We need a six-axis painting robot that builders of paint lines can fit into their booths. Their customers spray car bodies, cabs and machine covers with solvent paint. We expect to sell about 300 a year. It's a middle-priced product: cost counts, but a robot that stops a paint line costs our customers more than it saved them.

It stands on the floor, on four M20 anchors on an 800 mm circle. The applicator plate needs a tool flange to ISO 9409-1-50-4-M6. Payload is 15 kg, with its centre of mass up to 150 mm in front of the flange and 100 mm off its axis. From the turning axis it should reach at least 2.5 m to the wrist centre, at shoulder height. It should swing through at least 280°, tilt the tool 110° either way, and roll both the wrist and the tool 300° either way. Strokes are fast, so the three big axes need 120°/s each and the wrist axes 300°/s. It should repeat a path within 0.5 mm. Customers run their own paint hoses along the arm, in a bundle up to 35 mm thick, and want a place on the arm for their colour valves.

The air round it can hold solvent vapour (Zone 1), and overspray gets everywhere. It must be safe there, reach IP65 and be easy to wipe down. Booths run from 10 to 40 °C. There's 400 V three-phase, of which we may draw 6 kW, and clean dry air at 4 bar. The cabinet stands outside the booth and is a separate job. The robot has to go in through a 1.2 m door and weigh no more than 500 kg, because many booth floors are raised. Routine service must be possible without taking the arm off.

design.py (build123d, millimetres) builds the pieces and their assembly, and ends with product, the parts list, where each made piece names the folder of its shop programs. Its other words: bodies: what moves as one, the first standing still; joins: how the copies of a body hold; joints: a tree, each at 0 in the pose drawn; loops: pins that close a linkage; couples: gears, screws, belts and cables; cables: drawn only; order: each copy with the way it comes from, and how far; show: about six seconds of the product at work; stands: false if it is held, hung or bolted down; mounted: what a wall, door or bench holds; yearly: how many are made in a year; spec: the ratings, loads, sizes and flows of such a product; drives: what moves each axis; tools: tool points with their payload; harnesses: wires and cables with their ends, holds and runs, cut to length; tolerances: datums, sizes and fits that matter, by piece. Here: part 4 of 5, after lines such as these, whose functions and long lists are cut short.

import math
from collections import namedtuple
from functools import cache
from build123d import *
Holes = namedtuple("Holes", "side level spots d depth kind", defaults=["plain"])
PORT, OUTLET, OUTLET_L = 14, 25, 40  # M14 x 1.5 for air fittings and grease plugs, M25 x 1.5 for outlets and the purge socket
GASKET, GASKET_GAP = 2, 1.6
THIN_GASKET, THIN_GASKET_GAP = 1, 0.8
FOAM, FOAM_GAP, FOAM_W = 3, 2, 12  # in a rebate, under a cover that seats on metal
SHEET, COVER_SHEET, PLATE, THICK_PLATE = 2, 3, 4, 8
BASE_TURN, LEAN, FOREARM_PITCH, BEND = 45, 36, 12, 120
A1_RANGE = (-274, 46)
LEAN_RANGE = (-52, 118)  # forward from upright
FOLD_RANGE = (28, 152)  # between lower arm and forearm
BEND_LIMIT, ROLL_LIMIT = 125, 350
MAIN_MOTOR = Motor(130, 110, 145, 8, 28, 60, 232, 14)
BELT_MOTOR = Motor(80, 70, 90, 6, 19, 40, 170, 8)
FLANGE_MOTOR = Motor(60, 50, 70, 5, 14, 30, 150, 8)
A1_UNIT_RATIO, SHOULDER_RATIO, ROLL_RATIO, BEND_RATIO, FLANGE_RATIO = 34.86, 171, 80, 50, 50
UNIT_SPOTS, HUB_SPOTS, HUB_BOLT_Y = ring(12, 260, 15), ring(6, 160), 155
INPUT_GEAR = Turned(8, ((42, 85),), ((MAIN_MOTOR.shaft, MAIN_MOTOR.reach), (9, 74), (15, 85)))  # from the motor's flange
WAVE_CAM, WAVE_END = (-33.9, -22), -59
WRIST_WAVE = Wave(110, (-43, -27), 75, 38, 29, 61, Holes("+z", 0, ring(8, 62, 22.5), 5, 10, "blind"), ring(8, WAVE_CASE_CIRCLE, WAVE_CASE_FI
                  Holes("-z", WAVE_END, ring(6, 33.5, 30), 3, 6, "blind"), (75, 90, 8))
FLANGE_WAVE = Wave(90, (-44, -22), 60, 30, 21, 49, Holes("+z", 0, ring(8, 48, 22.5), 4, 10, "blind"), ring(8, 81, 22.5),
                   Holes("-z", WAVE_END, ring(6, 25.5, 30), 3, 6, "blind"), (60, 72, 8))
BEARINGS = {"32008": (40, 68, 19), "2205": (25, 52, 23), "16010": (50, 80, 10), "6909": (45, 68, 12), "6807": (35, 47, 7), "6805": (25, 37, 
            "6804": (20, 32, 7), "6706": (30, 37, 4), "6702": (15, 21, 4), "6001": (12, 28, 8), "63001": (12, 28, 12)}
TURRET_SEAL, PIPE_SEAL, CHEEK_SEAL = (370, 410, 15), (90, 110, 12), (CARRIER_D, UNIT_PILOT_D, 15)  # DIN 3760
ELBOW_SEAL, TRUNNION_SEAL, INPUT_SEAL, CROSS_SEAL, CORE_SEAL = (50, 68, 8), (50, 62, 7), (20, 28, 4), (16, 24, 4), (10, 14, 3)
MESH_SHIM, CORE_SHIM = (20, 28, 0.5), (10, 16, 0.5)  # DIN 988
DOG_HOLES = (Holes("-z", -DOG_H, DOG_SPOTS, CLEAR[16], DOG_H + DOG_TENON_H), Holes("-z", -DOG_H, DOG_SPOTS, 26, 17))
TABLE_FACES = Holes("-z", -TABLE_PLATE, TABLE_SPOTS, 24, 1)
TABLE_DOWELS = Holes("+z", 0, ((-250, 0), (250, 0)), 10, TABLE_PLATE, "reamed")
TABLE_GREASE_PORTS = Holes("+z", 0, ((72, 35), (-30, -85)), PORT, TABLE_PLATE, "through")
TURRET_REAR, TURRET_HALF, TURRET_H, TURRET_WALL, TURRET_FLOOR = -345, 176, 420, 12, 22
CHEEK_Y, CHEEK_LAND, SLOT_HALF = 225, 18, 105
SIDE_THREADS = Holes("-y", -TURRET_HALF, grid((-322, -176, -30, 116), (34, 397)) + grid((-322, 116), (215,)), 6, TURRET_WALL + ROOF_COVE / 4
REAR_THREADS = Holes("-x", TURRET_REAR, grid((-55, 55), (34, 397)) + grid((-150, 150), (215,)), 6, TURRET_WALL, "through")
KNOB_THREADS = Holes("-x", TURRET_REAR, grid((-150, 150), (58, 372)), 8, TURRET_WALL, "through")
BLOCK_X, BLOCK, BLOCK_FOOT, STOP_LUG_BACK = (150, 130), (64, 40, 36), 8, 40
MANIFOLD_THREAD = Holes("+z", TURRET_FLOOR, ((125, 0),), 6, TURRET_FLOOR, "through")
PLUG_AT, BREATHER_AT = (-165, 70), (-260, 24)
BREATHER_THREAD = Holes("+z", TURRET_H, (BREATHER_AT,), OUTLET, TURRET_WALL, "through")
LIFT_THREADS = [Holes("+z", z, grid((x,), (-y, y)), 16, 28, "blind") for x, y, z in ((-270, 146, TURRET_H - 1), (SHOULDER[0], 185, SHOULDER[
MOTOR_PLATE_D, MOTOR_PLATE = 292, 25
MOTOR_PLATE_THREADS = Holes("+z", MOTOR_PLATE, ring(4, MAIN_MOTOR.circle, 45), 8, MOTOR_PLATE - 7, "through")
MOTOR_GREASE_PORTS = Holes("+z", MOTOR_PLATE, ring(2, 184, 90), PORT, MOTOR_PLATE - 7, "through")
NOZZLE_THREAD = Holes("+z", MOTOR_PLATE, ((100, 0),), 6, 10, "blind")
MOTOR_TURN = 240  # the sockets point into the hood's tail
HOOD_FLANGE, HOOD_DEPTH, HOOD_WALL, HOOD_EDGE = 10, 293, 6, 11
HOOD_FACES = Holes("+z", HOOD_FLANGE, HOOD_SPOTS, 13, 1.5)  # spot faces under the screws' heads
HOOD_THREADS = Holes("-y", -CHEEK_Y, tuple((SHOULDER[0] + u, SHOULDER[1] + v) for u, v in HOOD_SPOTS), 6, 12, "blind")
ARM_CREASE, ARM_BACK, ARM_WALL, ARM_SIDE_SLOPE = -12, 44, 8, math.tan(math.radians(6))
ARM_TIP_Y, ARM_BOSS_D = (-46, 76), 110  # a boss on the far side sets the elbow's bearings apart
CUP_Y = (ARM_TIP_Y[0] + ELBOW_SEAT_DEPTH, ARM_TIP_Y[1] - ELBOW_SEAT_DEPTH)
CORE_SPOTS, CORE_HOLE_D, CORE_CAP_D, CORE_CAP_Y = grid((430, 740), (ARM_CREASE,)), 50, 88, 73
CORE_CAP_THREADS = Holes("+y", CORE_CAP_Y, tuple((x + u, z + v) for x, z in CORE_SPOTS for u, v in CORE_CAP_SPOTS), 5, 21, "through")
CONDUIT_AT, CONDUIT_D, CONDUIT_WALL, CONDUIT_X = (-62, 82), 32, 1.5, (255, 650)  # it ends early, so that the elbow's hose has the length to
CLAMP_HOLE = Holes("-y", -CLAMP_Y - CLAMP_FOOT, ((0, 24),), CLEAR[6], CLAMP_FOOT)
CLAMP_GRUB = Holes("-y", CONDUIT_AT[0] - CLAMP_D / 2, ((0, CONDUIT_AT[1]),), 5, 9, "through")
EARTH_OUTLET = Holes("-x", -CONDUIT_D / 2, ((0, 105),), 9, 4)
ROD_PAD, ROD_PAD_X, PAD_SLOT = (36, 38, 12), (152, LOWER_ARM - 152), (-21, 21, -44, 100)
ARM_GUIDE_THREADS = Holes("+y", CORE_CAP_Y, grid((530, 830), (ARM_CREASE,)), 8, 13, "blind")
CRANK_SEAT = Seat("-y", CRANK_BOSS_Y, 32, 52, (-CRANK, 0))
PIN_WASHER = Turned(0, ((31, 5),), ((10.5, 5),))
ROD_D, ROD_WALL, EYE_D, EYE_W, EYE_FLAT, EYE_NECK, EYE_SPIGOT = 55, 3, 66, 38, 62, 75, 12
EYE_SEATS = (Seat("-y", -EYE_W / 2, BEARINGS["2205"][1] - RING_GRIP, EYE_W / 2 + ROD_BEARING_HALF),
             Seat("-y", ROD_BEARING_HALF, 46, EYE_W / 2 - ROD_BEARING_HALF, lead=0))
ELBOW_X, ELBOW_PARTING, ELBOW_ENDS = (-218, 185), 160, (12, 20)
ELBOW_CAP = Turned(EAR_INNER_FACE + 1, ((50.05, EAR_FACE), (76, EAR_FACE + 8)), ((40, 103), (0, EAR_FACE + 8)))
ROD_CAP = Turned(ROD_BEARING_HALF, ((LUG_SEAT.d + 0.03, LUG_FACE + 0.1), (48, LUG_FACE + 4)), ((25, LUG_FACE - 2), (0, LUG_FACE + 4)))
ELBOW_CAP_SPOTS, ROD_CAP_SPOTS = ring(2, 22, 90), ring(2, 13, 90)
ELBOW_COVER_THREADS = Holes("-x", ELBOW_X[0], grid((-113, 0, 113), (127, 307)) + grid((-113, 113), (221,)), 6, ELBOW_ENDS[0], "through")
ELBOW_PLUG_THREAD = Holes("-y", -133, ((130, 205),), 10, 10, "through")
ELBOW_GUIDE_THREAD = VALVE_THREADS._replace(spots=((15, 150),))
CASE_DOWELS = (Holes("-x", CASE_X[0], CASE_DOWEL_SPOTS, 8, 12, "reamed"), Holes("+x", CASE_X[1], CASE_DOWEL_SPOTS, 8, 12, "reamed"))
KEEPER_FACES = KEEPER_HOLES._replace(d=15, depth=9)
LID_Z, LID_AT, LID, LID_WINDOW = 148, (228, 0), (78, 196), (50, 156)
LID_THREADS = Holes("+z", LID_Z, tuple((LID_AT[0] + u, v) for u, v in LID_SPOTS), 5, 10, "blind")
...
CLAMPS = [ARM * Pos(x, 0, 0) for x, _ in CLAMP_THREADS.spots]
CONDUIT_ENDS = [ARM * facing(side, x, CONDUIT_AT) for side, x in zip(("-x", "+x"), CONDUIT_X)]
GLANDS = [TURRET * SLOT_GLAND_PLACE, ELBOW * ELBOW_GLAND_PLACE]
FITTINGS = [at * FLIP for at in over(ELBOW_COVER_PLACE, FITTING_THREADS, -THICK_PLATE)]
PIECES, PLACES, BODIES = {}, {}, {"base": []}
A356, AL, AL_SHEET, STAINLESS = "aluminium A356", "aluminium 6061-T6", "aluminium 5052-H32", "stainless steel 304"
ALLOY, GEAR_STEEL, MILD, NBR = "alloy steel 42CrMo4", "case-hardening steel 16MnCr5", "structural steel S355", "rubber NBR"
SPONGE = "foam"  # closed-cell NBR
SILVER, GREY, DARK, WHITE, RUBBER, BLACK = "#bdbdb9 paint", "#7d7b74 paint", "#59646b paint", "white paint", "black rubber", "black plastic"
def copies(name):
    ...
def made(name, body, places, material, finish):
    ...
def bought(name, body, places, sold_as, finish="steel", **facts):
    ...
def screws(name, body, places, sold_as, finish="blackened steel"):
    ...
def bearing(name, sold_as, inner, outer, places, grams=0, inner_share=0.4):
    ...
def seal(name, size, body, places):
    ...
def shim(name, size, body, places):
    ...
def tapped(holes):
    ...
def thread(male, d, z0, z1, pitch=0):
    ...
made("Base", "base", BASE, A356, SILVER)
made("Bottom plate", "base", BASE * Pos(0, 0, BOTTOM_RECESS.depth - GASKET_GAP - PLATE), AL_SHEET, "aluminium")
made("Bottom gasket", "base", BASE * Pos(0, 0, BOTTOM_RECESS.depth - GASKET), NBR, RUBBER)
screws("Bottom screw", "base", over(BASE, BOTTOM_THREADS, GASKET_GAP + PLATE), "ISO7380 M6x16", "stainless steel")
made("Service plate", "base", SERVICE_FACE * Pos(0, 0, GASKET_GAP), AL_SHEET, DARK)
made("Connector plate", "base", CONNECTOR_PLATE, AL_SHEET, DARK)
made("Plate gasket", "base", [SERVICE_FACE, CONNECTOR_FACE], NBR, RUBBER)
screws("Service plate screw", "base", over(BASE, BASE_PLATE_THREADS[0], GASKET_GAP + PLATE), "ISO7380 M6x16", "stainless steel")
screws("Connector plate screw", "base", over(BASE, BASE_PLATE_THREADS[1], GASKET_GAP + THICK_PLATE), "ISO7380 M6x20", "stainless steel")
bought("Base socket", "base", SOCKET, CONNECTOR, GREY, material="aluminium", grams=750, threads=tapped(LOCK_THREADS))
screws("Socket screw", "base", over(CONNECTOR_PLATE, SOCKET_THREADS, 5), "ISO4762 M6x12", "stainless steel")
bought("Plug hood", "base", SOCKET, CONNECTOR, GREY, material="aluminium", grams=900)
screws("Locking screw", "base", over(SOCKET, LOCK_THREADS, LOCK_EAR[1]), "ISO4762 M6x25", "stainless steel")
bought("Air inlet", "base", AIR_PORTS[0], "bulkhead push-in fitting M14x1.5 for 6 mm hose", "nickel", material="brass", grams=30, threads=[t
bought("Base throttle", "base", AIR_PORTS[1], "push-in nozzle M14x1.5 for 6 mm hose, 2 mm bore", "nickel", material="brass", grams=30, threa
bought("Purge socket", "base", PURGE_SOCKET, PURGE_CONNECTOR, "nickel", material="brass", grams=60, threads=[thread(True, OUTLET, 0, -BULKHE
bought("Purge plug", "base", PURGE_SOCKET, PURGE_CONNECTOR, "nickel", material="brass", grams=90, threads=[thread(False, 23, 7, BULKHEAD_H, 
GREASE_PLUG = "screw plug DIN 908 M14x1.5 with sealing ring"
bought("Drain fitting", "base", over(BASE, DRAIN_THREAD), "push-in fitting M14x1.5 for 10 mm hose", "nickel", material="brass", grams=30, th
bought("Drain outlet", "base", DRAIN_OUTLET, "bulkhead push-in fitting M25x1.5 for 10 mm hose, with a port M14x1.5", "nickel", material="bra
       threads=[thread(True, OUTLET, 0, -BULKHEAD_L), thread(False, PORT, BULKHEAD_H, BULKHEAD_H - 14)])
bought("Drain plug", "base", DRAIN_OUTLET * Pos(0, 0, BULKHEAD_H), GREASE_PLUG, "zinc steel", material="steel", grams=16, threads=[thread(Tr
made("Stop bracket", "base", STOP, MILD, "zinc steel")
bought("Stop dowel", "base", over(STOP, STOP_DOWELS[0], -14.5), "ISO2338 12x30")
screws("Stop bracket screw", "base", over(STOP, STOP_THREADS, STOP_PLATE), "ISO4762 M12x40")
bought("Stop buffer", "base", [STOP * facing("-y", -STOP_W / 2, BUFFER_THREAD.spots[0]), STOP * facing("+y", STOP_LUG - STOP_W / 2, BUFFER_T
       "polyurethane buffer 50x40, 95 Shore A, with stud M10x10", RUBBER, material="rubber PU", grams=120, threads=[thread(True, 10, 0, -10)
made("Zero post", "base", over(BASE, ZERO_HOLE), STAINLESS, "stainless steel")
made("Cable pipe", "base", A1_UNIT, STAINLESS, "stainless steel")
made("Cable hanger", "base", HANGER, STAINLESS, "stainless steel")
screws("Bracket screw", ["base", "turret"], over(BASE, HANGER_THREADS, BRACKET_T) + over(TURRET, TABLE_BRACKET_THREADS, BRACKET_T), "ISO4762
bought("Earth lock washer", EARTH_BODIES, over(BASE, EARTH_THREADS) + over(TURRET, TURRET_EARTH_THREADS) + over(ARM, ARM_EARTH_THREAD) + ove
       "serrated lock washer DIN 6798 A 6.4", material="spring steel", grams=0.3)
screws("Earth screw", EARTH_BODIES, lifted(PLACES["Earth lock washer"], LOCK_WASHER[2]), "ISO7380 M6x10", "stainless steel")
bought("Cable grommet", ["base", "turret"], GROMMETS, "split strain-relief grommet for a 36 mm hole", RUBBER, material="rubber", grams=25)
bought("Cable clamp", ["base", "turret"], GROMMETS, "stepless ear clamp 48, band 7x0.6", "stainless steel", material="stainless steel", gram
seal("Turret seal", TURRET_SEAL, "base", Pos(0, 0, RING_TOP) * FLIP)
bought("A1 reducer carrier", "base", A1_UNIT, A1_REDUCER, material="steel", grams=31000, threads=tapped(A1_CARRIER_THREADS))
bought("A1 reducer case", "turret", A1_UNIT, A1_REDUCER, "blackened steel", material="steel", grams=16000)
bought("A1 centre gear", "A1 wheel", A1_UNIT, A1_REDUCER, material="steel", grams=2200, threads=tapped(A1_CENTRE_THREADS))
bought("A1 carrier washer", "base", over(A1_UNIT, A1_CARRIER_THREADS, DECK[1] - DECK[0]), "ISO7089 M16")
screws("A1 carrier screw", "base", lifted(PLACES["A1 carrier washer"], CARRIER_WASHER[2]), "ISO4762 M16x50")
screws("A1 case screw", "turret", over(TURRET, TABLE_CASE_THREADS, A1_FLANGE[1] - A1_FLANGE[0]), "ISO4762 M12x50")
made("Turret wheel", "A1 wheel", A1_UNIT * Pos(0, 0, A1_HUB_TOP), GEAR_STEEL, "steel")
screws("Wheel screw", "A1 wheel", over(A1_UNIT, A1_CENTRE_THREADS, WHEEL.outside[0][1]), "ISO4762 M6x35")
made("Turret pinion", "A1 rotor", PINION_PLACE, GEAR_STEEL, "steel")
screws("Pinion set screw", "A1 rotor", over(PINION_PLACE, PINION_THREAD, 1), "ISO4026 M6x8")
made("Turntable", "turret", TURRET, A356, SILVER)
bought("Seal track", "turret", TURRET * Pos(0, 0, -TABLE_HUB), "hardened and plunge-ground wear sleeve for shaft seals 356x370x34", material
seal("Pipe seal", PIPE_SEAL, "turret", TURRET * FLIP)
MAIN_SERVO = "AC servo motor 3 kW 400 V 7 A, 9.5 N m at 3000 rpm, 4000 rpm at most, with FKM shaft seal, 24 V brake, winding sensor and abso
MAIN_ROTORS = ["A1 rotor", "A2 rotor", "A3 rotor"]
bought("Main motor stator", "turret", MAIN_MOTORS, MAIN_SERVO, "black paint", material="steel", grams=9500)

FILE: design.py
bought("Main motor rotor", MAIN_ROTORS, MAIN_MOTORS, MAIN_SERVO, material="steel", grams=3500, threads=tapped(SHAFT_THREAD))
screws("Main motor screw", "turret", over(MAIN_MOTORS, Holes("-z", -MAIN_MOTOR.lip, MOTOR_PLATE_THREADS.spots, 8, 0)), "ISO4762 M8x25")

made("Cable mast", "turret", TURRET, STAINLESS, "stainless steel")
LINK_SOCKET = "metal M12 panel socket of 8 contacts, thread M16x1.5 with lock nut"
bought("Link socket", "turret", TURRET * facing("-y", MAST_Y, PURGE_LINK), LINK_SOCKET, "nickel", material="brass", grams=14, threads=[thread(True, 16, 0, -8, 1.5)])
bought("Link nut", "turret", TURRET * facing("+y", MAST_Y + BRACKET_T, PURGE_LINK), LINK_SOCKET, "nickel", material="brass", grams=3, threads=[thread(False, 16, 0, 3, 1.5)])
made("Encoder board", "turret", BOARD_PLACE, "FR4", "green")
bought("Board standoff", "turret", over(TURRET, MAST_THREADS), "hexagon spacer M3x10 male-female", "brass", material="brass", grams=2,
       threads=[thread(True, 3, 0, -5), thread(False, 3, STANDOFF, STANDOFF - 7)])
screws("Board screw", "turret", over(TURRET, MAST_THREADS, STANDOFF + BOARD[2]), "ISO7380 M3x6", "stainless steel")
made("Turret", "turret", TURRET, A356, SILVER)
bought("Turret dowel", "turret", over(TURRET, TABLE_DOWELS, -15), "ISO2338 10x30")
screws("Turntable screw", "turret", over(TURRET, TABLE_FACES, -TABLE_FACES.depth), "ISO4762 M12x40")
made("Stop dog", "turret", TURRET, MILD, "zinc steel")
screws("Stop dog screw", "turret", over(TURRET, DOG_HOLES[1], -DOG_HOLES[1].depth), "ISO4762 M16x100")
made("Side cover", "turret", [TURRET * facing("-y", y) for y in (-TURRET_HALF, TURRET_HALF + COVER_SHEET)], STAINLESS, "stainless steel")
made("Side gasket", "turret", [TURRET * facing("-y", y) for y in (FOAM - TURRET_HALF, TURRET_HALF)], SPONGE, RUBBER)
made("Rear cover", "turret", TURRET * facing("+x", TURRET_REAR - COVER_SHEET), STAINLESS, "stainless steel")
made("Rear gasket", "turret", TURRET * facing("+x", TURRET_REAR), SPONGE, RUBBER)
screws("Turret cover screw", "turret", over(TURRET, [*both(SIDE_THREADS), REAR_THREADS], COVER_SHEET), "ISO7380 M6x16", "stainless steel")
bought("Star knob", "turret", over(TURRET, KNOB_THREADS, COVER_SHEET), "star knob DIN 6336 40 with stud M8x16", BLACK, material="PA6", grams=30, threads=[thread(True, 8, 0, -16)])
bought("Top plug", "turret", TURRET * Pos(*PLUG_AT, TURRET_H), "sealing plug for a 60 mm hole", "#5a3420 plastic", material="TPE", grams=30)
PURGE_OUTLET = "purge outlet valve M25x1.5 with spark arrestor and 24 V flow switch"
bought("Turret vent", "turret", over(TURRET, BREATHER_THREAD), f"{PURGE_OUTLET}, 5 mbar, 200 L/min", "white plastic", material="PA6", grams=50, threads=[thread(True, OUTLET, 0, -14)])
bought("Air manifold", "turret", over(TURRET, MANIFOLD_THREAD), "push-in manifold with four ports for 6 mm hose, stud M6", "nickel", material="brass", grams=50, threads=[thread(True, 6, 0, -8)])
bought("Lifting plug", "turret", over(TURRET, LIFT_THREADS), "screw plug M16 with a flat head", "#bdbdb9 plastic", material="PA6", grams=4, threads=[thread(True, 16, 0, -12)])
bought("Backup battery", "turret", TURRET * Pos(*PACK_AT, TURRET_FLOOR), "intrinsically safe (Ex ib) lithium battery 3.6 V 17 Ah, potted with its fuse and 100 ohm limiter, with lead",
       BLACK, material="PA6", grams=220)
screws("Battery screw", "turret", over(TURRET, PACK_THREADS, PACK_EAR[1]), "ISO7380 M6x16", "stainless steel")

SHOULDER_REDUCER = f"cycloidal reducer size RV-160E, {SHOULDER_RATIO}:1, 1568 N m"
CARRIERS = [ARM * facing("-y", 0), CRANK_ARM * facing("+y", 0)]
seal("Cheek seal", CHEEK_SEAL, "turret", outward(AXLE, SLOT_HALF + 1))
bought("Shoulder reducer case", "turret", outward(AXLE, 0), SHOULDER_REDUCER, "blackened steel", material="steel", grams=9500)
bought("Shoulder reducer carrier", ["lower arm", "crank"], CARRIERS, SHOULDER_REDUCER, material="steel", grams=16500)
bought("Shoulder input gear", MAIN_ROTORS[1:], MAIN_MOTORS[1:], SHOULDER_REDUCER, material="steel", grams=550)
screws("Input gear screw", MAIN_ROTORS[1:], lifted(MAIN_MOTORS[1:], INPUT_GEAR.inside[1][1]), "ISO4762 M8x30")
HUB_BOLTS = Holes("+z", HUB_BOLT_Y, HUB_SPOTS, 16, 0)
screws("Hub screw", "lower arm", over(CARRIERS[0], HUB_BOLTS), "ISO4762 M16x90")
screws("Crank screw", "crank", over(CARRIERS[1], HUB_BOLTS), "ISO4762 M16x90")
made("Motor plate", "turret", [at * Rot(0, 0, s * MOTOR_TURN) for at, s in zip(MOTOR_PLATES, (1, -1))], AL, "aluminium")
screws("Motor plate screw", "turret", over(MOTOR_PLATES, Holes("+z", MOTOR_PLATE, UNIT_SPOTS, 12, 0)), "ISO4762 M12x90")
bought("Grease plug", "turret", over(TURRET, TABLE_GREASE_PORTS) + over(PLACES["Motor plate"], MOTOR_GREASE_PORTS), GREASE_PLUG, "zinc steel",
       material="steel", grams=16, threads=[thread(True, PORT, 0, -12)])
bought("Hood nozzle", "turret", over(PLACES["Motor plate"], NOZZLE_THREAD), "angled push-in nozzle for 6 mm hose, 1.2 mm bore, stud M6", "nickel", material="brass", grams=50,
       threads=[thread(True, 6, 0, -8)])
bought("Stop block", "turret", [TURRET * at for at in STOP_BLOCKS], "polyurethane buffer block 64x40x36, 95 Shore A, with a steel bush for M8", RUBBER, material="TPU", grams=110)
screws("Stop block screw", "turret", lifted(PLACES["Stop block"], BLOCK_FOOT), "ISO4762 M8x20")
made("Right hood", "turret", outward(AXLE, CHEEK_Y + GASKET_GAP)[0], A356, SILVER)
made("Left hood", "turret", outward(AXLE, CHEEK_Y + GASKET_GAP)[1], A356, SILVER)
made("Hood gasket", "turret", [AXLE * facing("-y", y) for y in (-CHEEK_Y, CHEEK_Y + GASKET)], NBR, RUBBER)
screws("Hood screw", "turret", over(TURRET, both(HOOD_THREADS), GASKET_GAP + HOOD_FLANGE - HOOD_FACES.depth), "ISO4762 M6x20", "stainless steel")

made("Lower arm", "lower arm", ARM, A356, SILVER)
CORE_CAPS = [ARM * facing("+y", CORE_CAP_Y, at) for at in CORE_SPOTS]
made("Core cap", "lower arm", lifted(CORE_CAPS, GASKET_GAP), STAINLESS, "stainless steel")
made("Core gasket", "lower arm", CORE_CAPS, NBR, RUBBER)
screws("Core cap screw", "lower arm", over(ARM, CORE_CAP_THREADS, GASKET_GAP + SHEET), "ISO7380 M5x12", "stainless steel")
made("Conduit", "lower arm", ARM * facing("+x", CONDUIT_X[0], CONDUIT_AT), STAINLESS, "stainless steel")
made("Conduit clamp", "lower arm", CLAMPS, AL, "aluminium")
screws("Clamp screw", "lower arm", over(CLAMPS, CLAMP_HOLE), "ISO7380 M6x20", "stainless steel")
screws("Clamp set screw", "lower arm", over(CLAMPS, CLAMP_GRUB), "ISO4026 M5x8")
for end, place, look in zip(("Lower", "Upper"), CONDUIT_ENDS, (BLACK, "nickel")):
    bought(f"{end} conduit gland", "lower arm", place, "sealed clamp-on fitting from 32 mm tube to 25 mm flexible conduit", look, material="brass", grams=150)
for name, body, place, kind in zip(("Turret gland", "Elbow gland"), ("turret", "forearm"), GLANDS, ("end fitting", "lead-through")):
    bought(name, body, place, f"sealed {kind} M32x1.5 for 25 mm flexible conduit, with a clamp for the bundle", "nickel", material="brass", grams=110,
           threads=[thread(True, 32, 0, -10)])
bought("Earth grommet", "lower arm", over(PLACES["Conduit"], EARTH_OUTLET), "sealing grommet for a 9 mm hole", RUBBER, material="rubber", grams=1)
bought("Hose guide", ["lower arm", "lower arm", "forearm", "forearm", "forearm"],
       over(ARM, ARM_GUIDE_THREADS) + over(ELBOW, ELBOW_GUIDE_THREAD) + over(FORE, CONE_GUIDE_THREAD) + [at * Rot(0, 0, 90) for at in over(WRIST_JOINT, FLANGE_GUIDE_THREAD)],
       "hose guide ring 40 with stud M8", "grey plastic", material="PA6", grams=15, threads=[thread(True, 8, 0, -10)])
made("Rod pad", "lower arm", [ARM * Pos(x, 0, ARM_BACK - ROD_PAD[2]) for x in ROD_PAD_X], NBR, RUBBER)  # 90 Shore A
made("Crank", "crank", CRANK_ARM, "ductile iron", GREY)
made("Crank pin", "crank", CRANK_ARM * facing("+y", 0, CRANK_SEAT.at), ALLOY, "steel")
made("Pin washer", "crank", CRANK_ARM * facing("-y", -EYE_SEATS[1].level, CRANK_SEAT.at), STAINLESS, "stainless steel")
screws("Crank pin screw", "crank", lifted(PLACES["Pin washer"], PIN_WASHER.outside[0][1]), "ISO4762 M10x20")
made("Rod tube", "rod", ROD * facing("+x", EYE_NECK), MILD, SILVER)
made("Rod eye", "rod", EYES, MILD, SILVER)
bearing("Rod bearing", "sealed spherical roller bearing BS2-2205-2RS C2, 25x52x23", ["crank", "forearm"], "rod", [at * facing("-y", EYE_SEATS[1].level) for at in EYES], 260, 0.27)
bought("Rod circlip", "rod", [at * facing("-y", -EYE_SEATS[1].level) for at in EYES], "circlip DIN 472 52x2", material="spring steel", grams=8, flexible=True)

made("Elbow housing", "forearm", ELBOW, A356, SILVER)
ELBOW_SIDES = outward(ELBOW, 0)
bearing("Elbow bearing", "tapered roller bearing 32008 X, 40x68x19", "forearm", "lower arm", [at * Pos(0, 0, abs(y)) for at, y in zip(ELBOW_SIDES, CUP_Y)], 270, 0.65)
seal("Elbow seal", ELBOW_SEAL, "lower arm", [at * Pos(0, 0, abs(y) - 0.8) * FLIP for at, y in zip(ELBOW_SIDES, ARM_TIP_Y)])
made("Elbow spacer", "forearm", ELBOW_SIDES[1], ALLOY, "steel")
made("Elbow ring", "forearm", ELBOW_SIDES[0], ALLOY, "blackened steel")
made("Elbow pin", "forearm", ELBOW_SIDES[1], ALLOY, "steel")
made("Elbow cap", "forearm", ELBOW_SIDES[0], ALLOY, WHITE)
made("Far cap", "forearm", ELBOW_SIDES[1], ALLOY, WHITE)
screws("Elbow cap screw", "forearm", over(ELBOW_SIDES, cap_holes(ELBOW_CAP, ELBOW_CAP_SPOTS, 8)), "ISO4762 M8x25")
made("Rod pin", "forearm", TAIL * facing("-y", 0), ALLOY, "steel")
made("Rod cap", "forearm", outward(TAIL, 0), STAINLESS, "stainless steel")
made("Rod guide ring", "forearm", outward(TAIL, 0), "acetal (POM)", BLACK)
screws("Rod cap screw", "forearm", over(outward(TAIL, 0), cap_holes(ROD_CAP, ROD_CAP_SPOTS, 5)), "ISO7380 M5x16", "stainless steel")
made("Elbow cover", "forearm", ELBOW_COVER_PLACE, AL_SHEET, GREY)
made("Elbow gasket", "forearm", ELBOW * facing("+x", ELBOW_X[0] - GASKET), NBR, RUBBER)
screws("Elbow cover screw", "forearm", over(ELBOW, ELBOW_COVER_THREADS, GASKET_GAP + THICK_PLATE), "ISO7380 M6x20", "stainless steel")
bought("Purge switch", ["forearm", "base"], [FITTINGS[0], AIR_PORTS[2]], "purge pressure switch M14x1.5, 24 V, opens under 0.5 mbar", BLACK, material="PA6", grams=60,
       threads=[thread(True, PORT, 0, -16)])
bought("Purge valve", "forearm", FITTINGS[1], "purge relief valve M14x1.5 with spark arrestor and hood, 20 mbar", BLACK, material="PA6", grams=60, threads=[thread(True, PORT, 0, -16)])
bought("Purge outlet", "forearm", FITTINGS[2], f"{PURGE_OUTLET}, 3 mbar, 40 L/min", BLACK, material="PA6", grams=70, threads=[thread(True, OUTLET, 0, -14)])
bought("Purge throttle", "forearm", over(FORE, THROTTLE_THREAD), "push-in nozzle M14x1.5 for 6 mm hose, 1.2 mm bore", "nickel", material="brass", grams=30, threads=[thread(True, PORT, 0, -12)])

made("Belt case", "forearm", FORE, A356, "#605d59 paint")
bought("Case dowel", "forearm", over(FORE, list(CASE_DOWELS), -10), "ISO2338 8x20")
screws("Keeper screw", "forearm", over(FORE, KEEPER_FACES, -KEEPER_FACES.depth), "ISO4762 M8x90")
made("Lid gasket", "forearm", FORE * facing("+z", LID_Z, LID_AT), NBR, RUBBER)
made("Belt lid", "forearm", lifted(PLACES["Lid gasket"], THIN_GASKET_GAP), AL_SHEET, "#605d59 paint")
screws("Lid screw", "forearm", over(FORE, LID_THREADS, THIN_GASKET_GAP + PLATE), "ISO7380 M5x12", "stainless steel")
screws("Case plug", "forearm", over(FORE, CASE_PLUG_THREADS) + over(ELBOW, ELBOW_PLUG_THREAD), "ISO7380 M10x12", "stainless steel")
screws("Forearm screw", "forearm", over(FORE, CONE_FACES, -CONE_FACES.depth), "ISO4762 M10x130", "stainless steel")
BELT_SERVO = "AC servo motor 750 W 400 V 2.2 A, 2.4 N m, 5000 rpm, with 24 V brake, winding sensor and absolute encoder"
FLANGE_SERVO = "AC servo motor 400 W 400 V 1.4 A, 1.27 N m, 5000 rpm, with 24 V brake, winding sensor and absolute encoder"
bought("Belt motor stator", "forearm", WRIST_MOTORS[:2], BELT_SERVO, "black paint", material="steel", grams=2200)
bought("Belt motor rotor", ["A4 rotor", "A5 rotor"], WRIST_MOTORS[:2], BELT_SERVO, material="steel", grams=900)
screws("Belt motor screw", "forearm", over(WRIST_MOTORS[:2], Holes("-z", -BELT_MOTOR.lip, SLIDE_MOTOR_THREADS.spots, 6, 0)), "ISO4762 M6x16")
made("Motor slide", "forearm", [WRIST_MOTORS[0] * Pos(0, 0, SLIDE_T) * Rot(0, 180, 0), WRIST_MOTORS[1]], AL_SHEET, "aluminium")
bought("Slide washer", "forearm", over(FORE, SLIDE_THREADS, SLIDE_T), "ISO7089 M8")
screws("Slide screw", "forearm", lifted(PLACES["Slide washer"], SLIDE_WASHER[2]), "ISO4762 M8x25")
bought("Flange motor stator", "forearm", WRIST_MOTORS[2], FLANGE_SERVO, "black paint", material="steel", grams=1300)
bought("Flange motor rotor", "inner shaft", WRIST_MOTORS[2], FLANGE_SERVO, material="steel", grams=450)
made("Motor lantern", "forearm", WRIST_MOTORS[2], AL, "aluminium")
screws("Flange motor screw", "forearm", over(FORE, FLANGE_MOTOR_THREADS, LANTERN + FLANGE_MOTOR.lip), "ISO4762 M5x65")
JAW_COUPLING = "backlash-free jaw coupling size 14, 7.5 N m, clamping hubs bored 14 with keyway"
bought("Jaw hub", "inner shaft", [FORE * facing("-x", COUPLING_X), WRIST_MOTORS[2] * Pos(0, 0, FLANGE_MOTOR.reach - JAW_HUB)], JAW_COUPLING, "aluminium",
       material="aluminium", grams=20, threads=tapped(JAW_THREAD))
screws("Jaw hub screw", "inner shaft", over(PLACES["Jaw hub"], JAW_THREAD, JAW_SCREW_SEAT - JAW_THREAD.level), "ISO4762 M3x12")
bought("Jaw spider", "inner shaft", PLACES["Jaw hub"][1] * Pos(0, 0, JAW_HUB + (JAW_GAP - SPIDER_W) / 2), JAW_COUPLING, "yellow plastic", material="TPU", grams=4)
made("Long pulley", "A4 rotor", MOTOR_PULLEYS[0], AL, "aluminium")
made("Short pulley", "A5 rotor", MOTOR_PULLEYS[1], AL, "aluminium")
screws("Pulley set screw", ["A4 rotor", "A5 rotor"], over(MOTOR_PULLEYS[0], LONG_PULLEY_THREAD) + over(MOTOR_PULLEYS[1], SHORT_PULLEY_THREAD), "ISO4026 M5x8")
BELTS, BELT_PLAY = [f"toothed belt HTD {length}-5M-{BELT_W}" for length in BELT_LENGTHS], (PULLEY_W - BELT_W) / 2
bought("Motor belt", "forearm", [FORE * facing("+x", x + BELT_PLAY) * Rot(0, 0, a) for x, a in zip((A4_BELT_X, A5_BELT_X), BELT_ANGLES)], BELTS[0], RUBBER, material="rubber CR", grams=14)
made("Coupling", "inner shaft", FORE * facing("+x", COUPLING_X), MILD, "blackened steel")
bought("Coupling key", "inner shaft", PLACES["Coupling"], "parallel key DIN 6885 A 5x5x8", material="steel", grams=1.4)
made("Middle pulley", "middle shaft", FORE * facing("+x", A5_BELT_X), MILD, "blackened steel")
made("Outer pulley", "outer shaft", FORE * facing("+x", A4_BELT_X), MILD, "blackened steel")
for which, (_, start, end) in SHAFTS.items():
    made(f"{which.title()} shaft", f"{which} shaft", FORE * facing("+x", start), MILD, "blackened steel")
    made(f"{which.title()} socket", f"{which} shaft", FORE * facing("+x", end), MILD, "blackened steel")
for (which, (name, around)), grams in zip(STEADIES.items(), (4, 8)):
    steady = FORE * facing("+x", STEADY_X)
    bearing(f"{which.title()} steady", "ball bearing {}-2RS, {}x{}x{}".format(name, *BEARINGS[name]), f"{which} shaft", f"{around} shaft", steady, grams)
    made(f"{which.title()} steady ring", f"{around} shaft", steady, NBR, RUBBER)
bearing("Inner shaft bearing", "ball bearing 6805-2Z C4, 25x37x7", "inner shaft", "middle shaft", FORE * facing("+x", COUPLING_X + COUPLING.outside[1][1]), 22)
bearing("Middle shaft bearing", "ball bearing 6807-2RS C4, 35x47x7", "middle shaft", "outer shaft", [FORE * facing("+x", x) for x in MIDDLE_BEARING_X], 30)
made("Middle spacer", "middle shaft", FORE_AXIS, MILD, "blackened steel")
bearing("Support bearing", "ball bearing 16010-2Z, 50x80x10", "outer shaft", "forearm", [FORE * facing("+x", x) for x in SUPPORT_X], 180)
made("Support spacer", "outer shaft", FORE_AXIS, MILD, "blackened steel")
made("Support sleeve", "forearm", FORE_AXIS, MILD, "blackened steel")
bought("Support circlip", "forearm", FORE * facing("-x", SUPPORT_X[0]), "circlip DIN 472 80x2.5", material="spring steel", grams=22, flexible=True)
made("Forearm seal", "forearm", FORE_AXIS, "brass C360", "brass")
made("Forearm cone", "forearm", FORE, A356, SILVER)
made("Forearm tube", "forearm", FORE * facing("+x", TUBE_X[0]), AL, SILVER)
made("Forearm flange", "forearm", WRIST_JOINT, AL, SILVER)
bought("Forearm breather", "forearm", over(WRIST_JOINT, FOREARM_VENT), "membrane breather plug M14x1.5, IP66", "nickel", material="brass", grams=20, threads=[thread(True, PORT, 0, -10)])

made("Wrist adapter", "forearm", WRIST_JOINT, AL, SILVER)
bought("Wrist dowel", "forearm", over(WRIST_JOINT, WRIST_DOWEL, -8), "ISO2338 5x16")
screws("Wrist screw", "forearm", over(WRIST_JOINT, WRIST_THREADS, ADAPTER_HOLES[0].depth), "ISO4762 M6x25", "stainless steel")
WAVE_OUTPUTS = [A4_UNIT, TILT * facing("-y", BEND_Y), A6_UNIT]
WAVE_CASES = {"Roll": A4_UNIT, "Bend": A5_UNIT * Rot(0, 0, BEND_CASE_TURN), "Flange": A6_UNIT}
for axis, w, ratio, unit, output, links in zip(("Roll", "Bend", "Flange"), (WRIST_WAVE, WRIST_WAVE, FLANGE_WAVE), (ROLL_RATIO, BEND_RATIO, FLANGE_RATIO), (A4_UNIT, A5_UNIT, A6_UNIT),
                                               WAVE_OUTPUTS, (("forearm", "wrist", "outer shaft"), ("wrist", "tilt", "bend generator"), ("tilt", "flange", "flange generator"))):
    size, grams = (25, (900, 930, 270)) if w is WRIST_WAVE else (20, (700, 520, 160))
    reducer = f"hollow strain wave reducer size SHG-{size} with crossed roller bearing, {ratio}:1"
    bought(f"{axis} reducer case", links[0], WAVE_CASES[axis], reducer, material="steel", grams=grams[0])
    bought(f"{axis} reducer output", links[1], output, reducer, material="steel", grams=grams[1], threads=tapped(w.threads))
    bought(f"{axis} wave generator", links[2], unit, reducer, material="steel", grams=grams[2], threads=tapped(w.end_threads))
made("Roll hub", "outer shaft", A4_UNIT * Pos(0, 0, WAVE_END), ALLOY, "steel")
screws("Roll hub screw", "outer shaft", over(PLACES["Roll hub"], ROLL_HUB_HOLES), "ISO4762 M3x20")

screws("Wave case screw", ["forearm", "wrist"], over([WAVE_CASES["Roll"], WAVE_CASES["Bend"]], Holes("-z", WRIST_WAVE.case[0], WRIST_WAVE.spots, 4, 0)), "ISO4762 M4x25")
screws("Roll flange screw", "wrist", over(A4_UNIT, ROLL_FLANGE_HOLES[0]), "ISO4762 M5x20")
screws("Bend output screw", "tilt", over(WAVE_OUTPUTS[1], WRIST_WAVE.threads, 8), "ISO4762 M5x16")
screws("Tool flange screw", "flange", over(A6_UNIT, FLANGE_WAVE.threads, 8), "ISO4762 M4x16")
seal("Wrist seal", WRIST_WAVE.seal, ["forearm", "wrist"], [at * Pos(0, 0, -z) * FLIP for at, z in ((A4_UNIT, 3), (A5_UNIT, 18))])
seal("Nose seal", FLANGE_WAVE.seal, "tilt", A6_UNIT * Pos(0, 0, -10) * FLIP)
made("Roll flange", "wrist", A4_UNIT, AL, SILVER)
made("Wrist housing", "wrist", WRIST, A356, SILVER)
screws("Wrist housing screw", "wrist", over(WRIST, from_behind(HOUSING_HOLES)), "ISO4762 M6x20", "stainless steel")
made("Belt cover", "wrist", outward(WRIST, FORK_Y[1] + THIN_GASKET_GAP), AL, SILVER)
made("Belt cover gasket", "wrist", outward(WRIST, FORK_Y[1]), NBR, RUBBER)
screws("Belt cover screw", "wrist", over(WRIST, both(BELT_COVER_THREADS), THIN_GASKET_GAP + COVER_BRIM), "ISO4762 M4x30", "stainless steel")
made("Hollow shaft", "middle shaft", INPUTS, ALLOY, "steel")
bearing("Hollow shaft bearing", "BEARING 6804", "middle shaft", "wrist", [INPUTS * Pos(0, 0, INPUT_BEARING_Z + k * BEARINGS["6804"][2]) for k in range(2)])
seal("Input seal", INPUT_SEAL, "wrist", A4_UNIT * Pos(0, 0, 3))
seal("Cross seal", CROSS_SEAL, CROSS_HOUSINGS, [at * FLIP for at in lifted(CROSS, CROSS_SHIMS[0] - 0.5)])
shim("Input shim", MESH_SHIM, "middle shaft", INPUTS * Pos(0, 0, LARGE_MITRE.back))
shim("Cross shim", MESH_SHIM, CROSS_HOUSINGS, [at * Pos(0, 0, z) for at in CROSS for z in CROSS_SHIMS])
shim("Core shim", CORE_SHIM, "inner shaft", [INPUTS * Pos(0, 0, z) for z in (SMALL_MITRE.back, CORE_CLIP_Z - CORE_SHIM[2])])
bought("Core circlip", "inner shaft", INPUTS * Pos(0, 0, CORE_CLIP_Z), "circlip DIN 471 10x1", material="spring steel", grams=0.4, flexible=True)
bought("Core bush", "middle shaft", INPUTS * Pos(0, 0, REAR_BUSH_Z) * FLIP, "flanged sintered bronze bush ISO 2795 10x13x10", "bronze", material="sintered bronze", grams=5)
bought("Front bush", "middle shaft", INPUTS * Pos(0, 0, SMALL_MITRE.back + CORE_SHIM[2]), "flanged sintered bronze bush 10x14x16", "bronze", material="sintered bronze", grams=9)
bought("Core seal", "middle shaft", INPUTS * Pos(0, 0, CORE_SEAL_Z) * FLIP, "radial shaft seal G {}x{}x{} FKM".format(*CORE_SEAL), RUBBER, material="rubber FKM")
made("Core shaft", "inner shaft", INPUTS, "hardened shaft steel", "steel")
made("Large mitre gear", ["middle shaft", CROSS_BODIES[0]], [INPUTS, CROSS[0] * Rot(0, 0, 180 / LARGE_MITRE.teeth)], GEAR_STEEL, "steel")
made("Small mitre gear", ["inner shaft", *CROSS_BODIES[1:], "flange generator"],
     [INPUTS, *(at * Rot(0, 0, 180 / SMALL_MITRE.teeth) for at in CROSS[1:]), TILT * facing("+x", 0)], GEAR_STEEL, "steel")
made("Cartridge", "wrist", CROSS[:2], AL, "aluminium")
screws("Cartridge screw", "wrist", over(CROSS[:2], CARTRIDGE_HOLES), "ISO4762 M4x12")
made("Bend cross shaft", CROSS_BODIES[0], CROSS[0], ALLOY, "steel")
made("Roll cross shaft", CROSS_BODIES[1:], CROSS[1:], ALLOY, "steel")
bearing("Cross bearing", "BEARING 6001", CROSS_BODIES, CROSS_HOUSINGS, [at * Pos(0, 0, z) for at in CROSS for z in CROSS_BEARINGS])
made("Bearing spacer", CROSS_HOUSINGS, CROSS, AL, "aluminium")
bought("Cross circlip", CROSS_HOUSINGS, lifted(CROSS, CROSS_CLIP_Z), "circlip DIN 472 28x1.2", material="spring steel", grams=2, flexible=True)
made("Pulley spacer", CROSS_BODIES, CROSS, AL, "aluminium")
bought("Pulley key", CROSS_BODIES, CROSS, "parallel key DIN 6885 A 4x4x10", material="steel", grams=1.2)
bought("Pulley circlip", CROSS_BODIES, lifted(CROSS, PULLEY_OUT), "circlip DIN 471 12x1", material="spring steel", grams=0.5, flexible=True)
made("Wrist pulley", CROSS_BODIES, [*(at * FLIP for at in lifted(CROSS[:2], PULLEY_OUT)), CROSS[2] * Pos(0, 0, PULLEY_Y)], AL, "aluminium")
made("Bend pulley", "bend generator", WRIST * facing("+y", PULLEY_Y), AL, "aluminium")
screws("Bend pulley screw", "bend generator", over(PLACES["Bend pulley"], BEND_PULLEY_HOLES), "ISO7380 M3x8")
bought("Wrist belt", "wrist", lifted(CROSS[:2], (PULLEY_Y + PULLEY_OUT - BELT_W) / 2), BELTS[1], RUBBER, material="rubber CR", grams=15)
made("Idler post", "wrist", IDLERS, STAINLESS, "stainless steel")
bearing("Idler", "ball bearing 63001-2RS, 12x28x12", "wrist", IDLER_BODIES, lifted(IDLERS, IDLER_POST.outside[1][1]), 30)
bought("Idler washer", "wrist", [at * Pos(IDLER_THROW, 0, BEARINGS["63001"][2]) for at in PLACES["Idler inner"]], "large washer ISO 7093 6.4x18x1.6", material="steel", grams=3)
screws("Idler screw", "wrist", lifted(PLACES["Idler washer"], IDLER_WASHER[2]), "ISO7380 M6x35")
made("Tilting body", "tilt", TILT, A356, SILVER)
screws("Wrist grease screw", ["wrist", "tilt"], over(WRIST, HOUSING_PORTS) + over(TILT, TILT_PORTS), "ISO7380 M6x8", "stainless steel")
made("Trunnion", "tilt", CROSS[2], ALLOY, "steel")
screws("Trunnion screw", "tilt", over(CROSS[2], TRUNNION_HOLES), "ISO4762 M4x16")
made("Trunnion sleeve", "wrist", WRIST * facing("-y", 0), AL, "aluminium")
screws("Sleeve screw", "wrist", over(PLACES["Trunnion sleeve"], SLEEVE_HOLES[0]), "ISO4762 M4x12")
seal("Trunnion seal", TRUNNION_SEAL, "wrist", CROSS[2] * Pos(0, 0, TRUNNION_SEAL_Y))
bearing("Trunnion bearing", "ball bearing 6909-2RS, 45x68x12", "tilt", "wrist", CROSS[2] * Pos(0, 0, TRUNNION_BEARING_Y), 130)
bought("Trunnion circlip", "wrist", CROSS[2] * Pos(0, 0, SLEEVE_CLIP_Y), "circlip DIN 472 68x2.5", material="spring steel", grams=18, flexible=True)
made("Gear stub", "flange generator", TILT * facing("+x", 0), ALLOY, "steel")
made("Nose cap", "tilt", A6_UNIT * Pos(0, 0, FLANGE_WAVE.case[1]), AL, SILVER)
screws("Nose screw", "tilt", over(PLACES["Nose cap"], NOSE_HOLES), "ISO4762 M4x45", "stainless steel")
made("Tool flange", "flange", A6_UNIT, "stainless steel 420", "stainless steel")
# The applicator is the user's tool and part of the payload; its paint and air hoses belong to the paint plant and are left off
bought("Applicator mount", "flange", TOOL, "quick-change plate of the spray applicator", "white plastic", material="aluminium", grams=220, threads=[thread(True, MOUNT_D, MOUNT_H, 0, 2)])
screws("Mount screw", "flange", over(A6_UNIT, TOOL_THREADS, 10), "ISO4762 M6x20", "stainless steel")
bought("Applicator", "flange", TOOL * Rot(0, 0, APPLICATOR_TURN), "angled rotary spray applicator", "white plastic", material="acetal", grams=4000, threads=[thread(False, MOUNT_D, 2, MOUNT_H, 2)])


# ======== Joins

def joined(kind, piece, *others):
    """Each copy of a piece with its partner; one partner serves for all."""
    return [[copy, others[k * len(others) // len(PLACES[piece])], kind] for k, copy in enumerate(copies(piece))]


CROSS_SHAFTS, CROSS_CARRIERS = ["Bend cross shaft-1", *copies("Roll cross shaft")], [*copies("Cartridge"), "Trunnion-1"]
# Every screw is set with anaerobic locker, which also seals the threads that go through a wall.
# Machined joints without a gasket, those of the reducers and motors too, are closed with flange sealant.
JOINS = [
    # TIG welds all round: fillets at the sockets, and butt seams over the spigots, dressed flush. The shafts' seats are ground after welding, between centres.
    # The forearm's two seams go through the whole wall, in three passes of AlSi5, and are dye-checked. Cone and flange are finished first, and are welded
    # on a mandrel that takes them by bearing seat, pilot, faces and dowel holes; it leaves them in line to 0.5, which the slender shafts follow with 20 N.
    *joined("weld", "Rod eye", "Rod tube-1"), *joined("weld", "Forearm cone", "Forearm tube-1"), *joined("weld", "Forearm flange", "Forearm tube-1"),
    *joined("weld", "Coupling", "Inner shaft-1"), *joined("weld", "Inner socket", "Inner shaft-1"),
    *joined("weld", "Middle pulley", "Middle shaft-1"), *joined("weld", "Middle socket", "Middle shaft-1"),
    *joined("weld", "Outer pulley", "Outer shaft-1"), *joined("weld", "Outer socket", "Outer shaft-1"),
    # Pins, pipes and seals
    *joined("press", "Cable pipe", "Base-1"), *joined("press", "Turret seal", "Base-1"),
    *joined("press", "Pipe seal", "Turntable-1"), *joined("press", "Turret dowel", "Turntable-1"), *joined("press", "Cheek seal", "Turret-1"),
    *joined("press", "Top plug", "Turret-1"), *joined("press", "Crank pin", "Crank-1"), *joined("press", "Elbow seal", "Lower arm-1"),
    *joined("press", "Case dowel", "Belt case-1"), *joined("press", "Wrist seal", "Wrist adapter-1", "Wrist housing-1"), *joined("press", "Nose seal", "Nose cap-1"),
    *joined("press", "Seal track", "Turntable-1"), *joined("press", "Stop dowel", "Base-1"), *joined("press", "Wrist dowel", "Forearm flange-1"),
    *joined("press", "Forearm seal", "Forearm cone-1"), *joined("press", "Input seal", "Roll flange-1"), *joined("press", "Cross seal", *CROSS_CARRIERS),
    *joined("press", "Elbow cap", "Elbow housing-1"), *joined("press", "Rod cap", "Elbow housing-1"), *joined("press", "Earth grommet", "Conduit-1"),
    *joined("press", "Trunnion seal", "Trunnion sleeve-1"), *joined("press", "Core seal", "Hollow shaft-1"), *joined("press", "Cable grommet", "Cable hanger-1", "Cable mast-1"),
    # Bearings, on k5 seats and in N7 bores that are warmed for fitting
    *joined("press", "Rod bearing outer", *copies("Rod eye")), *joined("press", "Elbow bearing outer", "Lower arm-1"),
    *joined("press", "Inner shaft bearing inner", "Coupling-1"), *joined("press", "Inner shaft bearing outer", "Middle pulley-1"),
    *joined("press", "Middle shaft bearing inner", "Middle pulley-1"), *joined("press", "Middle shaft bearing outer", "Outer pulley-1"),
    *joined("press", "Support bearing inner", "Outer pulley-1"), *joined("press", "Support bearing outer", "Forearm cone-1"),
    *joined("press", "Trunnion bearing outer", "Trunnion sleeve-1"), *joined("press", "Front bush", "Hollow shaft-1"),
    *joined("press", "Hollow shaft bearing inner", "Hollow shaft-1"), *joined("press", "Hollow shaft bearing outer", "Roll flange-1"),
    *joined("press", "Core bush", "Hollow shaft-1"), *joined("press", "Cross bearing inner", *CROSS_SHAFTS),
    *joined("press", "Inner steady ring", "Middle shaft-1"), *joined("press", "Middle steady ring", "Outer shaft-1"),
    # Gears, shrunk on ground seats
    *joined("press", "Large mitre gear", "Hollow shaft-1", CROSS_SHAFTS[0]), *joined("press", "Small mitre gear", "Core shaft-1", *CROSS_SHAFTS[1:], "Gear stub-1"),
    *joined("press", "Gear stub", "Flange wave generator-1"),
    # Fittings
    *joined("clamp", "Lower conduit gland", "Conduit-1"), *joined("clamp", "Upper conduit gland", "Conduit-1"),
    *joined("clamp", "Cable clamp", *copies("Cable grommet")), *joined("clamp", "Jaw hub", "Coupling-1", "Flange motor rotor-1"),
    # Retaining compound on metal, cyanoacrylate on rubber
    *joined("glue", "Zero post", "Base-1"), *joined("glue", "Inner steady inner", "Inner shaft-1"), *joined("glue", "Middle steady inner", "Middle shaft-1"),
    *joined("glue", "Inner steady ring", "Inner steady outer-1"), *joined("glue", "Middle steady ring", "Middle steady outer-1"), *joined("glue", "Rod pad", "Lower arm-1"),
]


# ======== Order of assembly

def spot(place, x=0, y=0, z=0):
    return [round(v, 3) for v in (place * Pos(x, y, z)).position]


def heading(place, x=0, y=0, z=0):
    return [round(v, 6) for v in (place * Pos(x, y, z)).position - place.position]


def place_of(copy):
    name, _, number = copy.rpartition("-")
    return PLACES[name][int(number) - 1]


def fit(what, travel=60):
    """Steps that bring copies in along their own z: from above if travel is positive. Those that come the same way share a step."""
    steps = {}
    for copy in copies(what) if what in PLACES else what if isinstance(what, tuple) else [what]:
        steps.setdefault(tuple(round(v, 5) + 0 for v in heading(place_of(copy), z=math.copysign(1, travel))), []).append(copy)
    return [{"put": put, "from": source, "travel": abs(travel)} for source, put in steps.items()]


def bring(put, place, x=0, y=0, z=0):
    travel = math.hypot(x, y, z)
    return [{"put": [put] if isinstance(put, str) else put, "from": heading(place, x / travel, y / travel, z / travel), "travel": travel}]

def rings(name, number, travel):
    return bring([f"{name} inner-{number}", f"{name} outer-{number}"], place_of(f"{name} inner-{number}"), z=travel)


def some(name, part, parts=2):
    count = len(PLACES[name]) // parts
    return tuple(copies(name)[(part - 1) * count:part * count])


def chain(*steps):
    return [step for several in steps for step in several]


def aside(name, first, *steps):
    return [{"group": name, "steps": [{"put": [first] if isinstance(first, str) else first}, *chain(*steps)]}]


def lay(belt):
    return [{"put": [copy], "in_place": "threaded"} for copy in copies(belt)]


def wave_unit(axis):
    return [f"{axis} reducer case-1", f"{axis} reducer output-1", f"{axis} wave generator-1"]


def lead_in(copy, frame, *moves):
    """A way in through a window, given from the copy's place outward."""
    return [{"put": [copy], "path": [heading(frame, *move) for move in moves]}]


def earth(number, *way_in):
    pair = (f"Earth lock washer-{number}", f"Earth screw-{number}")
    return chain(*(lead_in(copy, *way_in) if way_in else fit(copy, 20) for copy in pair))


def cross_group(k, gear):
    """The shaft stands on the anvil with its gear down, and the carrier on a ring round it; a sleeve presses each bearing home by both rings."""
    return chain(aside(f"cross carrier {k}", CROSS_CARRIERS[k - 1], fit(f"Cross seal-{k}", 30), fit(f"Cross shim-{2 * k - 1}")),
                 aside(f"cross {k}", CROSS_SHAFTS[k - 1], fit(gear, -40), bring(f"@cross carrier {k}", CROSS[k - 1], z=80), rings("Cross bearing", 2 * k - 1, 60),
                       fit(f"Bearing spacer-{k}"), rings("Cross bearing", 2 * k, 40), fit(f"Cross shim-{2 * k}"), fit(f"Cross circlip-{k}"),
                       fit(f"Pulley spacer-{k}"), bring(f"Pulley key-{k}", CROSS[k - 1], x=15)))


def shoulder_drive(k):
    return chain(fit(("Hub screw", "Crank screw")[k - 1], 200), fit(f"Motor plate-{k}", 100), fit(some("Motor plate screw", k), 150), fit(some("Grease plug", k + 1, 3)), fit(f"Hood nozzle-{k}"),
                 aside(f"shoulder motor {k}", [f"Main motor stator-{k + 1}", f"Main motor rotor-{k + 1}"], fit(f"Shoulder input gear-{k}", 80), fit(f"Input gear screw-{k}")),
                 bring(f"@shoulder motor {k}", MAIN_MOTORS[k], z=-150), fit(some("Main motor screw", k + 1, 3), 260))


BY_ELBOW_WINDOW = (ELBOW, (0, 0, 80), (-220, 0, 0))
# The base is hoisted by its anchor holes and bolted to an open stand, which leaves its underside free until the end.
# The turret, and later the whole robot, hangs level from eye bolts in the four lifting threads.
ORDER = chain(
    [{"put": ["Base-1"]}], fit("Cable pipe", 150), fit("Turret seal", -40), fit("Zero post", 100),
    fit("Drain fitting"), fit("Drain outlet"), fit("Drain plug"), fit("Purge socket"), fit("Purge plug"),
    aside("A1 reducer", ["A1 reducer carrier-1", "A1 reducer case-1", "A1 centre gear-1"], fit("Turret wheel"), fit("Wheel screw")),
    aside("A1 motor", ["Main motor stator-1", "Main motor rotor-1"], fit("Turret pinion", 80), fit("Pinion set screw", 20)),
    aside("turret", "Turntable-1", fit("Seal track", -40), fit("Pipe seal", -30), fit("Turret dowel"), fit(some("Grease plug", 1, 3)), bring("@A1 reducer", TURRET, z=-150), fit("A1 case screw", 120),
          bring("@A1 motor", TURRET, z=100), fit(some("Main motor screw", 1, 3), 260), fit("Cable mast"), fit(some("Bracket screw", 2)), fit("Cable grommet-2"), fit("Cable clamp-2"),
          fit("Link socket", 30), fit("Link nut", 20), fit("Board standoff"), fit("Encoder board"), fit("Board screw"), fit("Turret", 300), fit("Turntable screw", 150), fit("Stop dog", -100), fit("Stop dog screw", 100)),
    bring("@turret", TURRET, z=250), fit("A1 carrier washer", 220), fit("A1 carrier screw", 220), fit("Cable hanger", -200), fit(some("Bracket screw", 1), 200),
    fit("Cable grommet-1", 30), fit("Cable clamp-1", 20), earth(1), earth(2), *(earth(k, TURRET, (0, 0, 60), (0, -80, 0)) for k in (3, 4, 5)),
    lead_in("Air manifold-1", TURRET, (0, 0, 60), (-70, 0, 0), (0, -220, 0)),
    *(lead_in(copy, TURRET, (0, 0, 60), (0, 100, 0)) for copy in ("Backup battery-1", *copies("Battery screw"))),
    fit("Stop dowel"), bring("Stop bracket-1", STOP, x=100), fit("Stop bracket screw"), fit("Stop buffer", 30),
    fit("Cheek seal", 150), fit("Stop block", 50), fit("Stop block screw", 70), fit("Turret gland", 40),
    *(bring([f"Shoulder reducer case-{k}", f"Shoulder reducer carrier-{k}"], CARRIERS[k - 1], z=150) for k in (1, 2)),
    aside("lower arm", "Lower arm-1", rings("Elbow bearing", 2, 50), fit("Elbow spacer", -120), rings("Elbow bearing", 1, 50), fit("Elbow seal", -30), fit("Elbow ring", 30),
          fit("Core gasket"), fit("Core cap"), fit("Core cap screw"), fit("Rod pad"), bring(copies("Conduit clamp"), ARM, y=-80), fit("Clamp screw"),
          fit("Conduit", 600), fit("Clamp set screw", 20), fit("Lower conduit gland", 40), fit("Upper conduit gland", 40), fit("Earth grommet", 20), earth(6)),
    aside("rod", "Rod tube-1", fit("Rod eye", -50), *(rings("Rod bearing", k, 40) for k in (1, 2)), fit("Rod circlip", 20)),
    aside("crank", "Crank-1", fit("Crank pin", -80), bring("@rod", ROD, y=-60), fit("Pin washer"), fit("Crank pin screw")),
    [{"put": ["@crank"], "path": [heading(AXLE, y=-7), heading(AXLE, z=400)]}, {"put": ["@lower arm"], "path": [heading(AXLE, y=7), heading(ARM, z=-400)]}],
    shoulder_drive(1), shoulder_drive(2),
    aside("elbow", "Elbow housing-1", lead_in("Elbow gland-1", *BY_ELBOW_WINDOW), fit("Case plug-3"), earth(7, *BY_ELBOW_WINDOW)), bring("@elbow", ELBOW, z=200),
    fit("Elbow pin", 250), fit("Elbow cap", 100), fit("Far cap", 100), fit("Elbow cap screw"),
    bring(copies("Rod guide ring"), TAIL, x=-80), fit("Rod pin", 120), fit("Rod cap"), fit("Rod cap screw"),
    aside("belt case", "Belt case-1", fit("Case dowel", 30), fit(("Case plug-1", "Case plug-2")), fit("Purge throttle")),
    aside("inner shaft", "Inner shaft-1", fit("Coupling", -30), fit("Inner socket", 30), rings("Inner shaft bearing", 1, 1100), rings("Inner steady", 1, 550), fit("Inner steady ring", 550)),
    aside("middle shaft", "Middle shaft-1", fit("Middle pulley", -30), fit("Middle socket", 30), rings("Middle shaft bearing", 1, 1100), fit("Middle spacer", 1100),
          rings("Middle shaft bearing", 2, 1100), rings("Middle steady", 1, 550), fit("Middle steady ring", 550)),
    aside("outer shaft", "Outer shaft-1", fit("Outer pulley", -30), fit("Outer socket", 30), rings("Support bearing", 1, 1100), fit("Support spacer", 1100),
          fit("Support sleeve", 1100), rings("Support bearing", 2, 1100)),
    cross_group(1, "Large mitre gear-2"), cross_group(2, "Small mitre gear-2"), cross_group(3, "Small mitre gear-3"),
    # The large gear is shrunk on first; then seal and bushes go in, these on a sizing mandrel, which leaves them at 10 H7.
    # A thin sleeve leads the core shaft's hexagon and groove through the seal's lip.
    aside("core shaft", "Core shaft-1", fit("Small mitre gear-1", -40), fit("Core shim-1", 200)),
    aside("roll flange", "Roll flange-1", fit("Input seal")),
    # The hollow shaft stands on the anvil on its tail, and the roll flange on a ring round it, while bearings and gear are pressed home.
    aside("input shafts", "Hollow shaft-1", bring("@roll flange", INPUTS, z=140), rings("Hollow shaft bearing", 2, -40), rings("Hollow shaft bearing", 1, -40),
          fit("Input shim", -40), fit("Large mitre gear-1", -40), fit("Core seal", 40), fit("Front bush", -30), fit("Core bush", -30),
          bring("@core shaft", INPUTS, z=-200), fit("Core shim-2"), fit("Core circlip")),
    aside("trunnion sleeve", "Trunnion sleeve-1", fit("Trunnion seal"), rings("Trunnion bearing", 1, 40), fit("Trunnion circlip", 20)),
    aside("flange motor", ["Flange motor stator-1", "Flange motor rotor-1"], fit("Jaw hub-2", 30), fit("Jaw hub screw-2", 30), fit("Jaw spider", 30)),
    aside("A6 reducer", wave_unit("Flange"), fit("Gear stub", -40), fit("Small mitre gear-4", -40)),
    aside("A4 stage", "Wrist adapter-1", bring(wave_unit("Roll"), WRIST, x=-60), fit(some("Wave case screw", 1)), fit("Roll hub", -30), fit("Roll hub screw"), fit("Wrist seal-1", -30)),
    *(aside(f"belt motor {k}", [f"Belt motor stator-{k}", f"Belt motor rotor-{k}"], bring(f"Motor slide-{k}", FORE, x=60), fit(some("Belt motor screw", k), 200),
            bring(wheel, FORE, x=60), fit(f"Pulley set screw-{k}", 30)) for k, wheel in ((1, "Long pulley-1"), (2, "Short pulley-1"))),
    aside("forearm", "Forearm cone-1", fit("Forearm tube"), fit("Forearm flange"), fit("Forearm breather", 30), fit("Forearm seal", -100), bring("@outer shaft", FORE, x=-1100),
          fit("Support circlip", 80), fit("Motor belt-1", -30), bring("@middle shaft", FORE, x=-1100), fit("Motor belt-2", -30), bring("@inner shaft", FORE, x=-1100),
          bring("Coupling key-1", FORE, y=15), fit("Jaw hub-1", 30), fit("Jaw hub screw-1", 30),
          # The three hexagons enter one after another, while the shafts can still be turned by their pulleys.
          fit("Wrist dowel"), bring("@A4 stage", WRIST, x=80), fit("Wrist screw"), bring("@input shafts", WRIST, x=220), fit("Roll flange screw"),
          bring("Wrist housing-1", WRIST, x=80), fit("Wrist housing screw", 40),
          bring("@cross 1", CROSS[0], z=80), bring("@cross 2", CROSS[1], z=80), fit("Cartridge screw"), fit("Wrist seal-2"), bring("Tilting body-1", TILT, x=150),
          bring(wave_unit("Bend"), WRIST, y=80), fit(some("Wave case screw", 2)), fit("Bend output screw", 130), bring("@cross 3", CROSS[2], z=80), fit("Trunnion screw"),
          bring("@trunnion sleeve", CROSS[2], z=60), fit("Sleeve screw"), bring("@A6 reducer", TILT, x=80), fit("Nose cap"), fit("Nose seal", -30), fit("Nose screw"),
          fit("Tool flange"), fit("Tool flange screw"), *(bring(f"Wrist pulley-{k + 1}", at, z=40) for k, at in enumerate(CROSS)), fit("Pulley circlip", 20),
          fit("Bend pulley"), fit("Bend pulley screw"), lay("Wrist belt"), fit("Idler post"), rings("Idler", 1, 30), rings("Idler", 2, 30), fit("Idler washer"), fit("Idler screw"),
          fit("Belt cover gasket"), fit("Belt cover"), fit("Belt cover screw"), fit("Wrist grease screw", 20),
          # On the bench, each belt is held open through the hand hole while its motor comes in, and is tensioned there.
          bring("@belt case", FORE, x=-120), fit("Keeper screw", 120), fit("Motor lantern", -60), bring("@flange motor", FORE, x=-60), fit("Flange motor screw", 200),
          bring("@belt motor 1", FORE, x=-80), bring("@belt motor 2", FORE, x=-80), fit("Slide washer", 200), fit("Slide screw", 220), fit("Lid gasket"), fit("Belt lid"), fit("Lid screw")),
    bring("@forearm", FORE, x=220), fit("Forearm screw", 150), fit("Hose guide", 30),
    fit("Plate gasket"), fit("Connector plate"), bring(["Base socket-1", "Plug hood-1"], SOCKET, z=60), fit("Socket screw"), fit("Locking screw"), fit("Air inlet"), fit("Base throttle"),
    fit("Turret vent", 60), fit("Purge switch-2"),
    fit("Bottom gasket", -40), fit("Bottom plate", -40), fit("Bottom screw"), fit("Service plate"), fit("Service plate screw"), fit("Connector plate screw"),
    fit("Hood gasket-1", 300), fit("Hood gasket-2", -300), fit("Right hood", 300), fit("Left hood", 300), fit("Hood screw"),
    fit("Side gasket-1"), fit("Side cover-1"), fit("Side gasket-2", -60), fit("Side cover-2", -60), fit("Rear gasket", -60), fit("Rear cover", -60),

    fit("Turret cover screw"), fit("Star knob"), fit("Top plug", 30), fit("Lifting plug", 30),
    aside("elbow cover", "Elbow cover-1", fit("Purge switch-1"), fit("Purge valve"), fit("Purge outlet")),
    fit("Elbow gasket", -60), bring("@elbow cover", ELBOW, x=-60), fit("Elbow cover screw"),
    fit("Applicator mount"), fit("Mount screw"), fit("Applicator", 30),
)


# ======== Axes

def hinge(name, on, moves, place, axis, limits=None, **more):
    return {"name": name, "type": "hinge", "on": on, "moves": moves, "at": spot(place), "axis": heading(place, *way(axis)), **({"range": limits} if limits else {}), **more}


def spinning(body, on, place, axis="+z"):
    return hinge(body, on, body, place, axis)


def geared(follows, drive, follower, driver, **how):
    return {"follows": follows, "drive": drive, "between": [follower, driver], **how}


def servo(joint, motor, number, rated, peak, speed, **more):
    return {"joint": joint, "by": [f"{motor} motor stator-{number}", f"{motor} motor rotor-{number}"], "rated": rated, "peak": peak, "speed": speed, "brake": True, **more}


FOLD = 90 - LEAN + FOREARM_PITCH
A2_RANGE, A3_RANGE = [limit + LEAN for limit in LEAN_RANGE], [limit - FOLD for limit in FOLD_RANGE]
# The ranges are the controller's. Buffers stand 3 degrees beyond A1's, 3 before and 1 behind A2's, and the pads under the rod's eyes 1 beyond A3's.
# A hit at full speed and reach bends A1's stop bracket, which is then renewed.
# Crank and rod swing in the open: the robot works in a booth with interlocked doors.
JOINTS = [
    hinge("A1", "base", "turret", A1_UNIT, "+z", A1_RANGE),
    hinge("A2", "turret", "lower arm", AXLE, "+y", A2_RANGE),
    hinge("A3", "lower arm", "forearm", ELBOW, "-y", A3_RANGE),
    hinge("crank", "turret", "crank", AXLE, "-y", (A3_RANGE[0] - A2_RANGE[1], A3_RANGE[1] - A2_RANGE[0])),
    hinge("crank pin", "crank", "rod", ROD, "+y", A3_RANGE),
    hinge("A4", "forearm", "wrist", A4_UNIT, "+z", (-ROLL_LIMIT, ROLL_LIMIT)),
    hinge("A5", "wrist", "tilt", WRIST, "+y", (-BEND_LIMIT - BEND, BEND_LIMIT - BEND)),
    hinge("A6", "tilt", "flange", A6_UNIT, "+z", (-ROLL_LIMIT, ROLL_LIMIT)),
    spinning("A1 wheel", "turret", A1_UNIT), spinning("A1 rotor", "turret", MAIN_MOTORS[0], "-z"),
    spinning("A2 rotor", "turret", MAIN_MOTORS[1]), spinning("A3 rotor", "turret", MAIN_MOTORS[2]),
    spinning("outer shaft", "forearm", FORE * facing("+x", SUPPORT_X[0])), spinning("A4 rotor", "forearm", WRIST_MOTORS[0]),
    # The middle and the inner shaft run in the wrist at the front and in the shaft round them at the rear; each has one hinge
    spinning("bend generator", "wrist", A5_UNIT, "-z"), spinning("bend cross shaft", "wrist", APEX, "+y"),
    spinning("middle shaft", "wrist", APEX, "+x"), spinning("A5 rotor", "forearm", WRIST_MOTORS[1]),
    spinning("flange generator", "tilt", A6_UNIT), spinning("tilt cross shaft", "tilt", WRIST, "+y"),
    spinning("roll cross shaft", "wrist", APEX, "+y"), spinning("inner shaft", "wrist", APEX, "+x"),
    *(spinning(body, "wrist", at, axis) for body, at, axis in zip(IDLER_BODIES, PLACES["Idler inner"], ("+z", "-z"))),
]
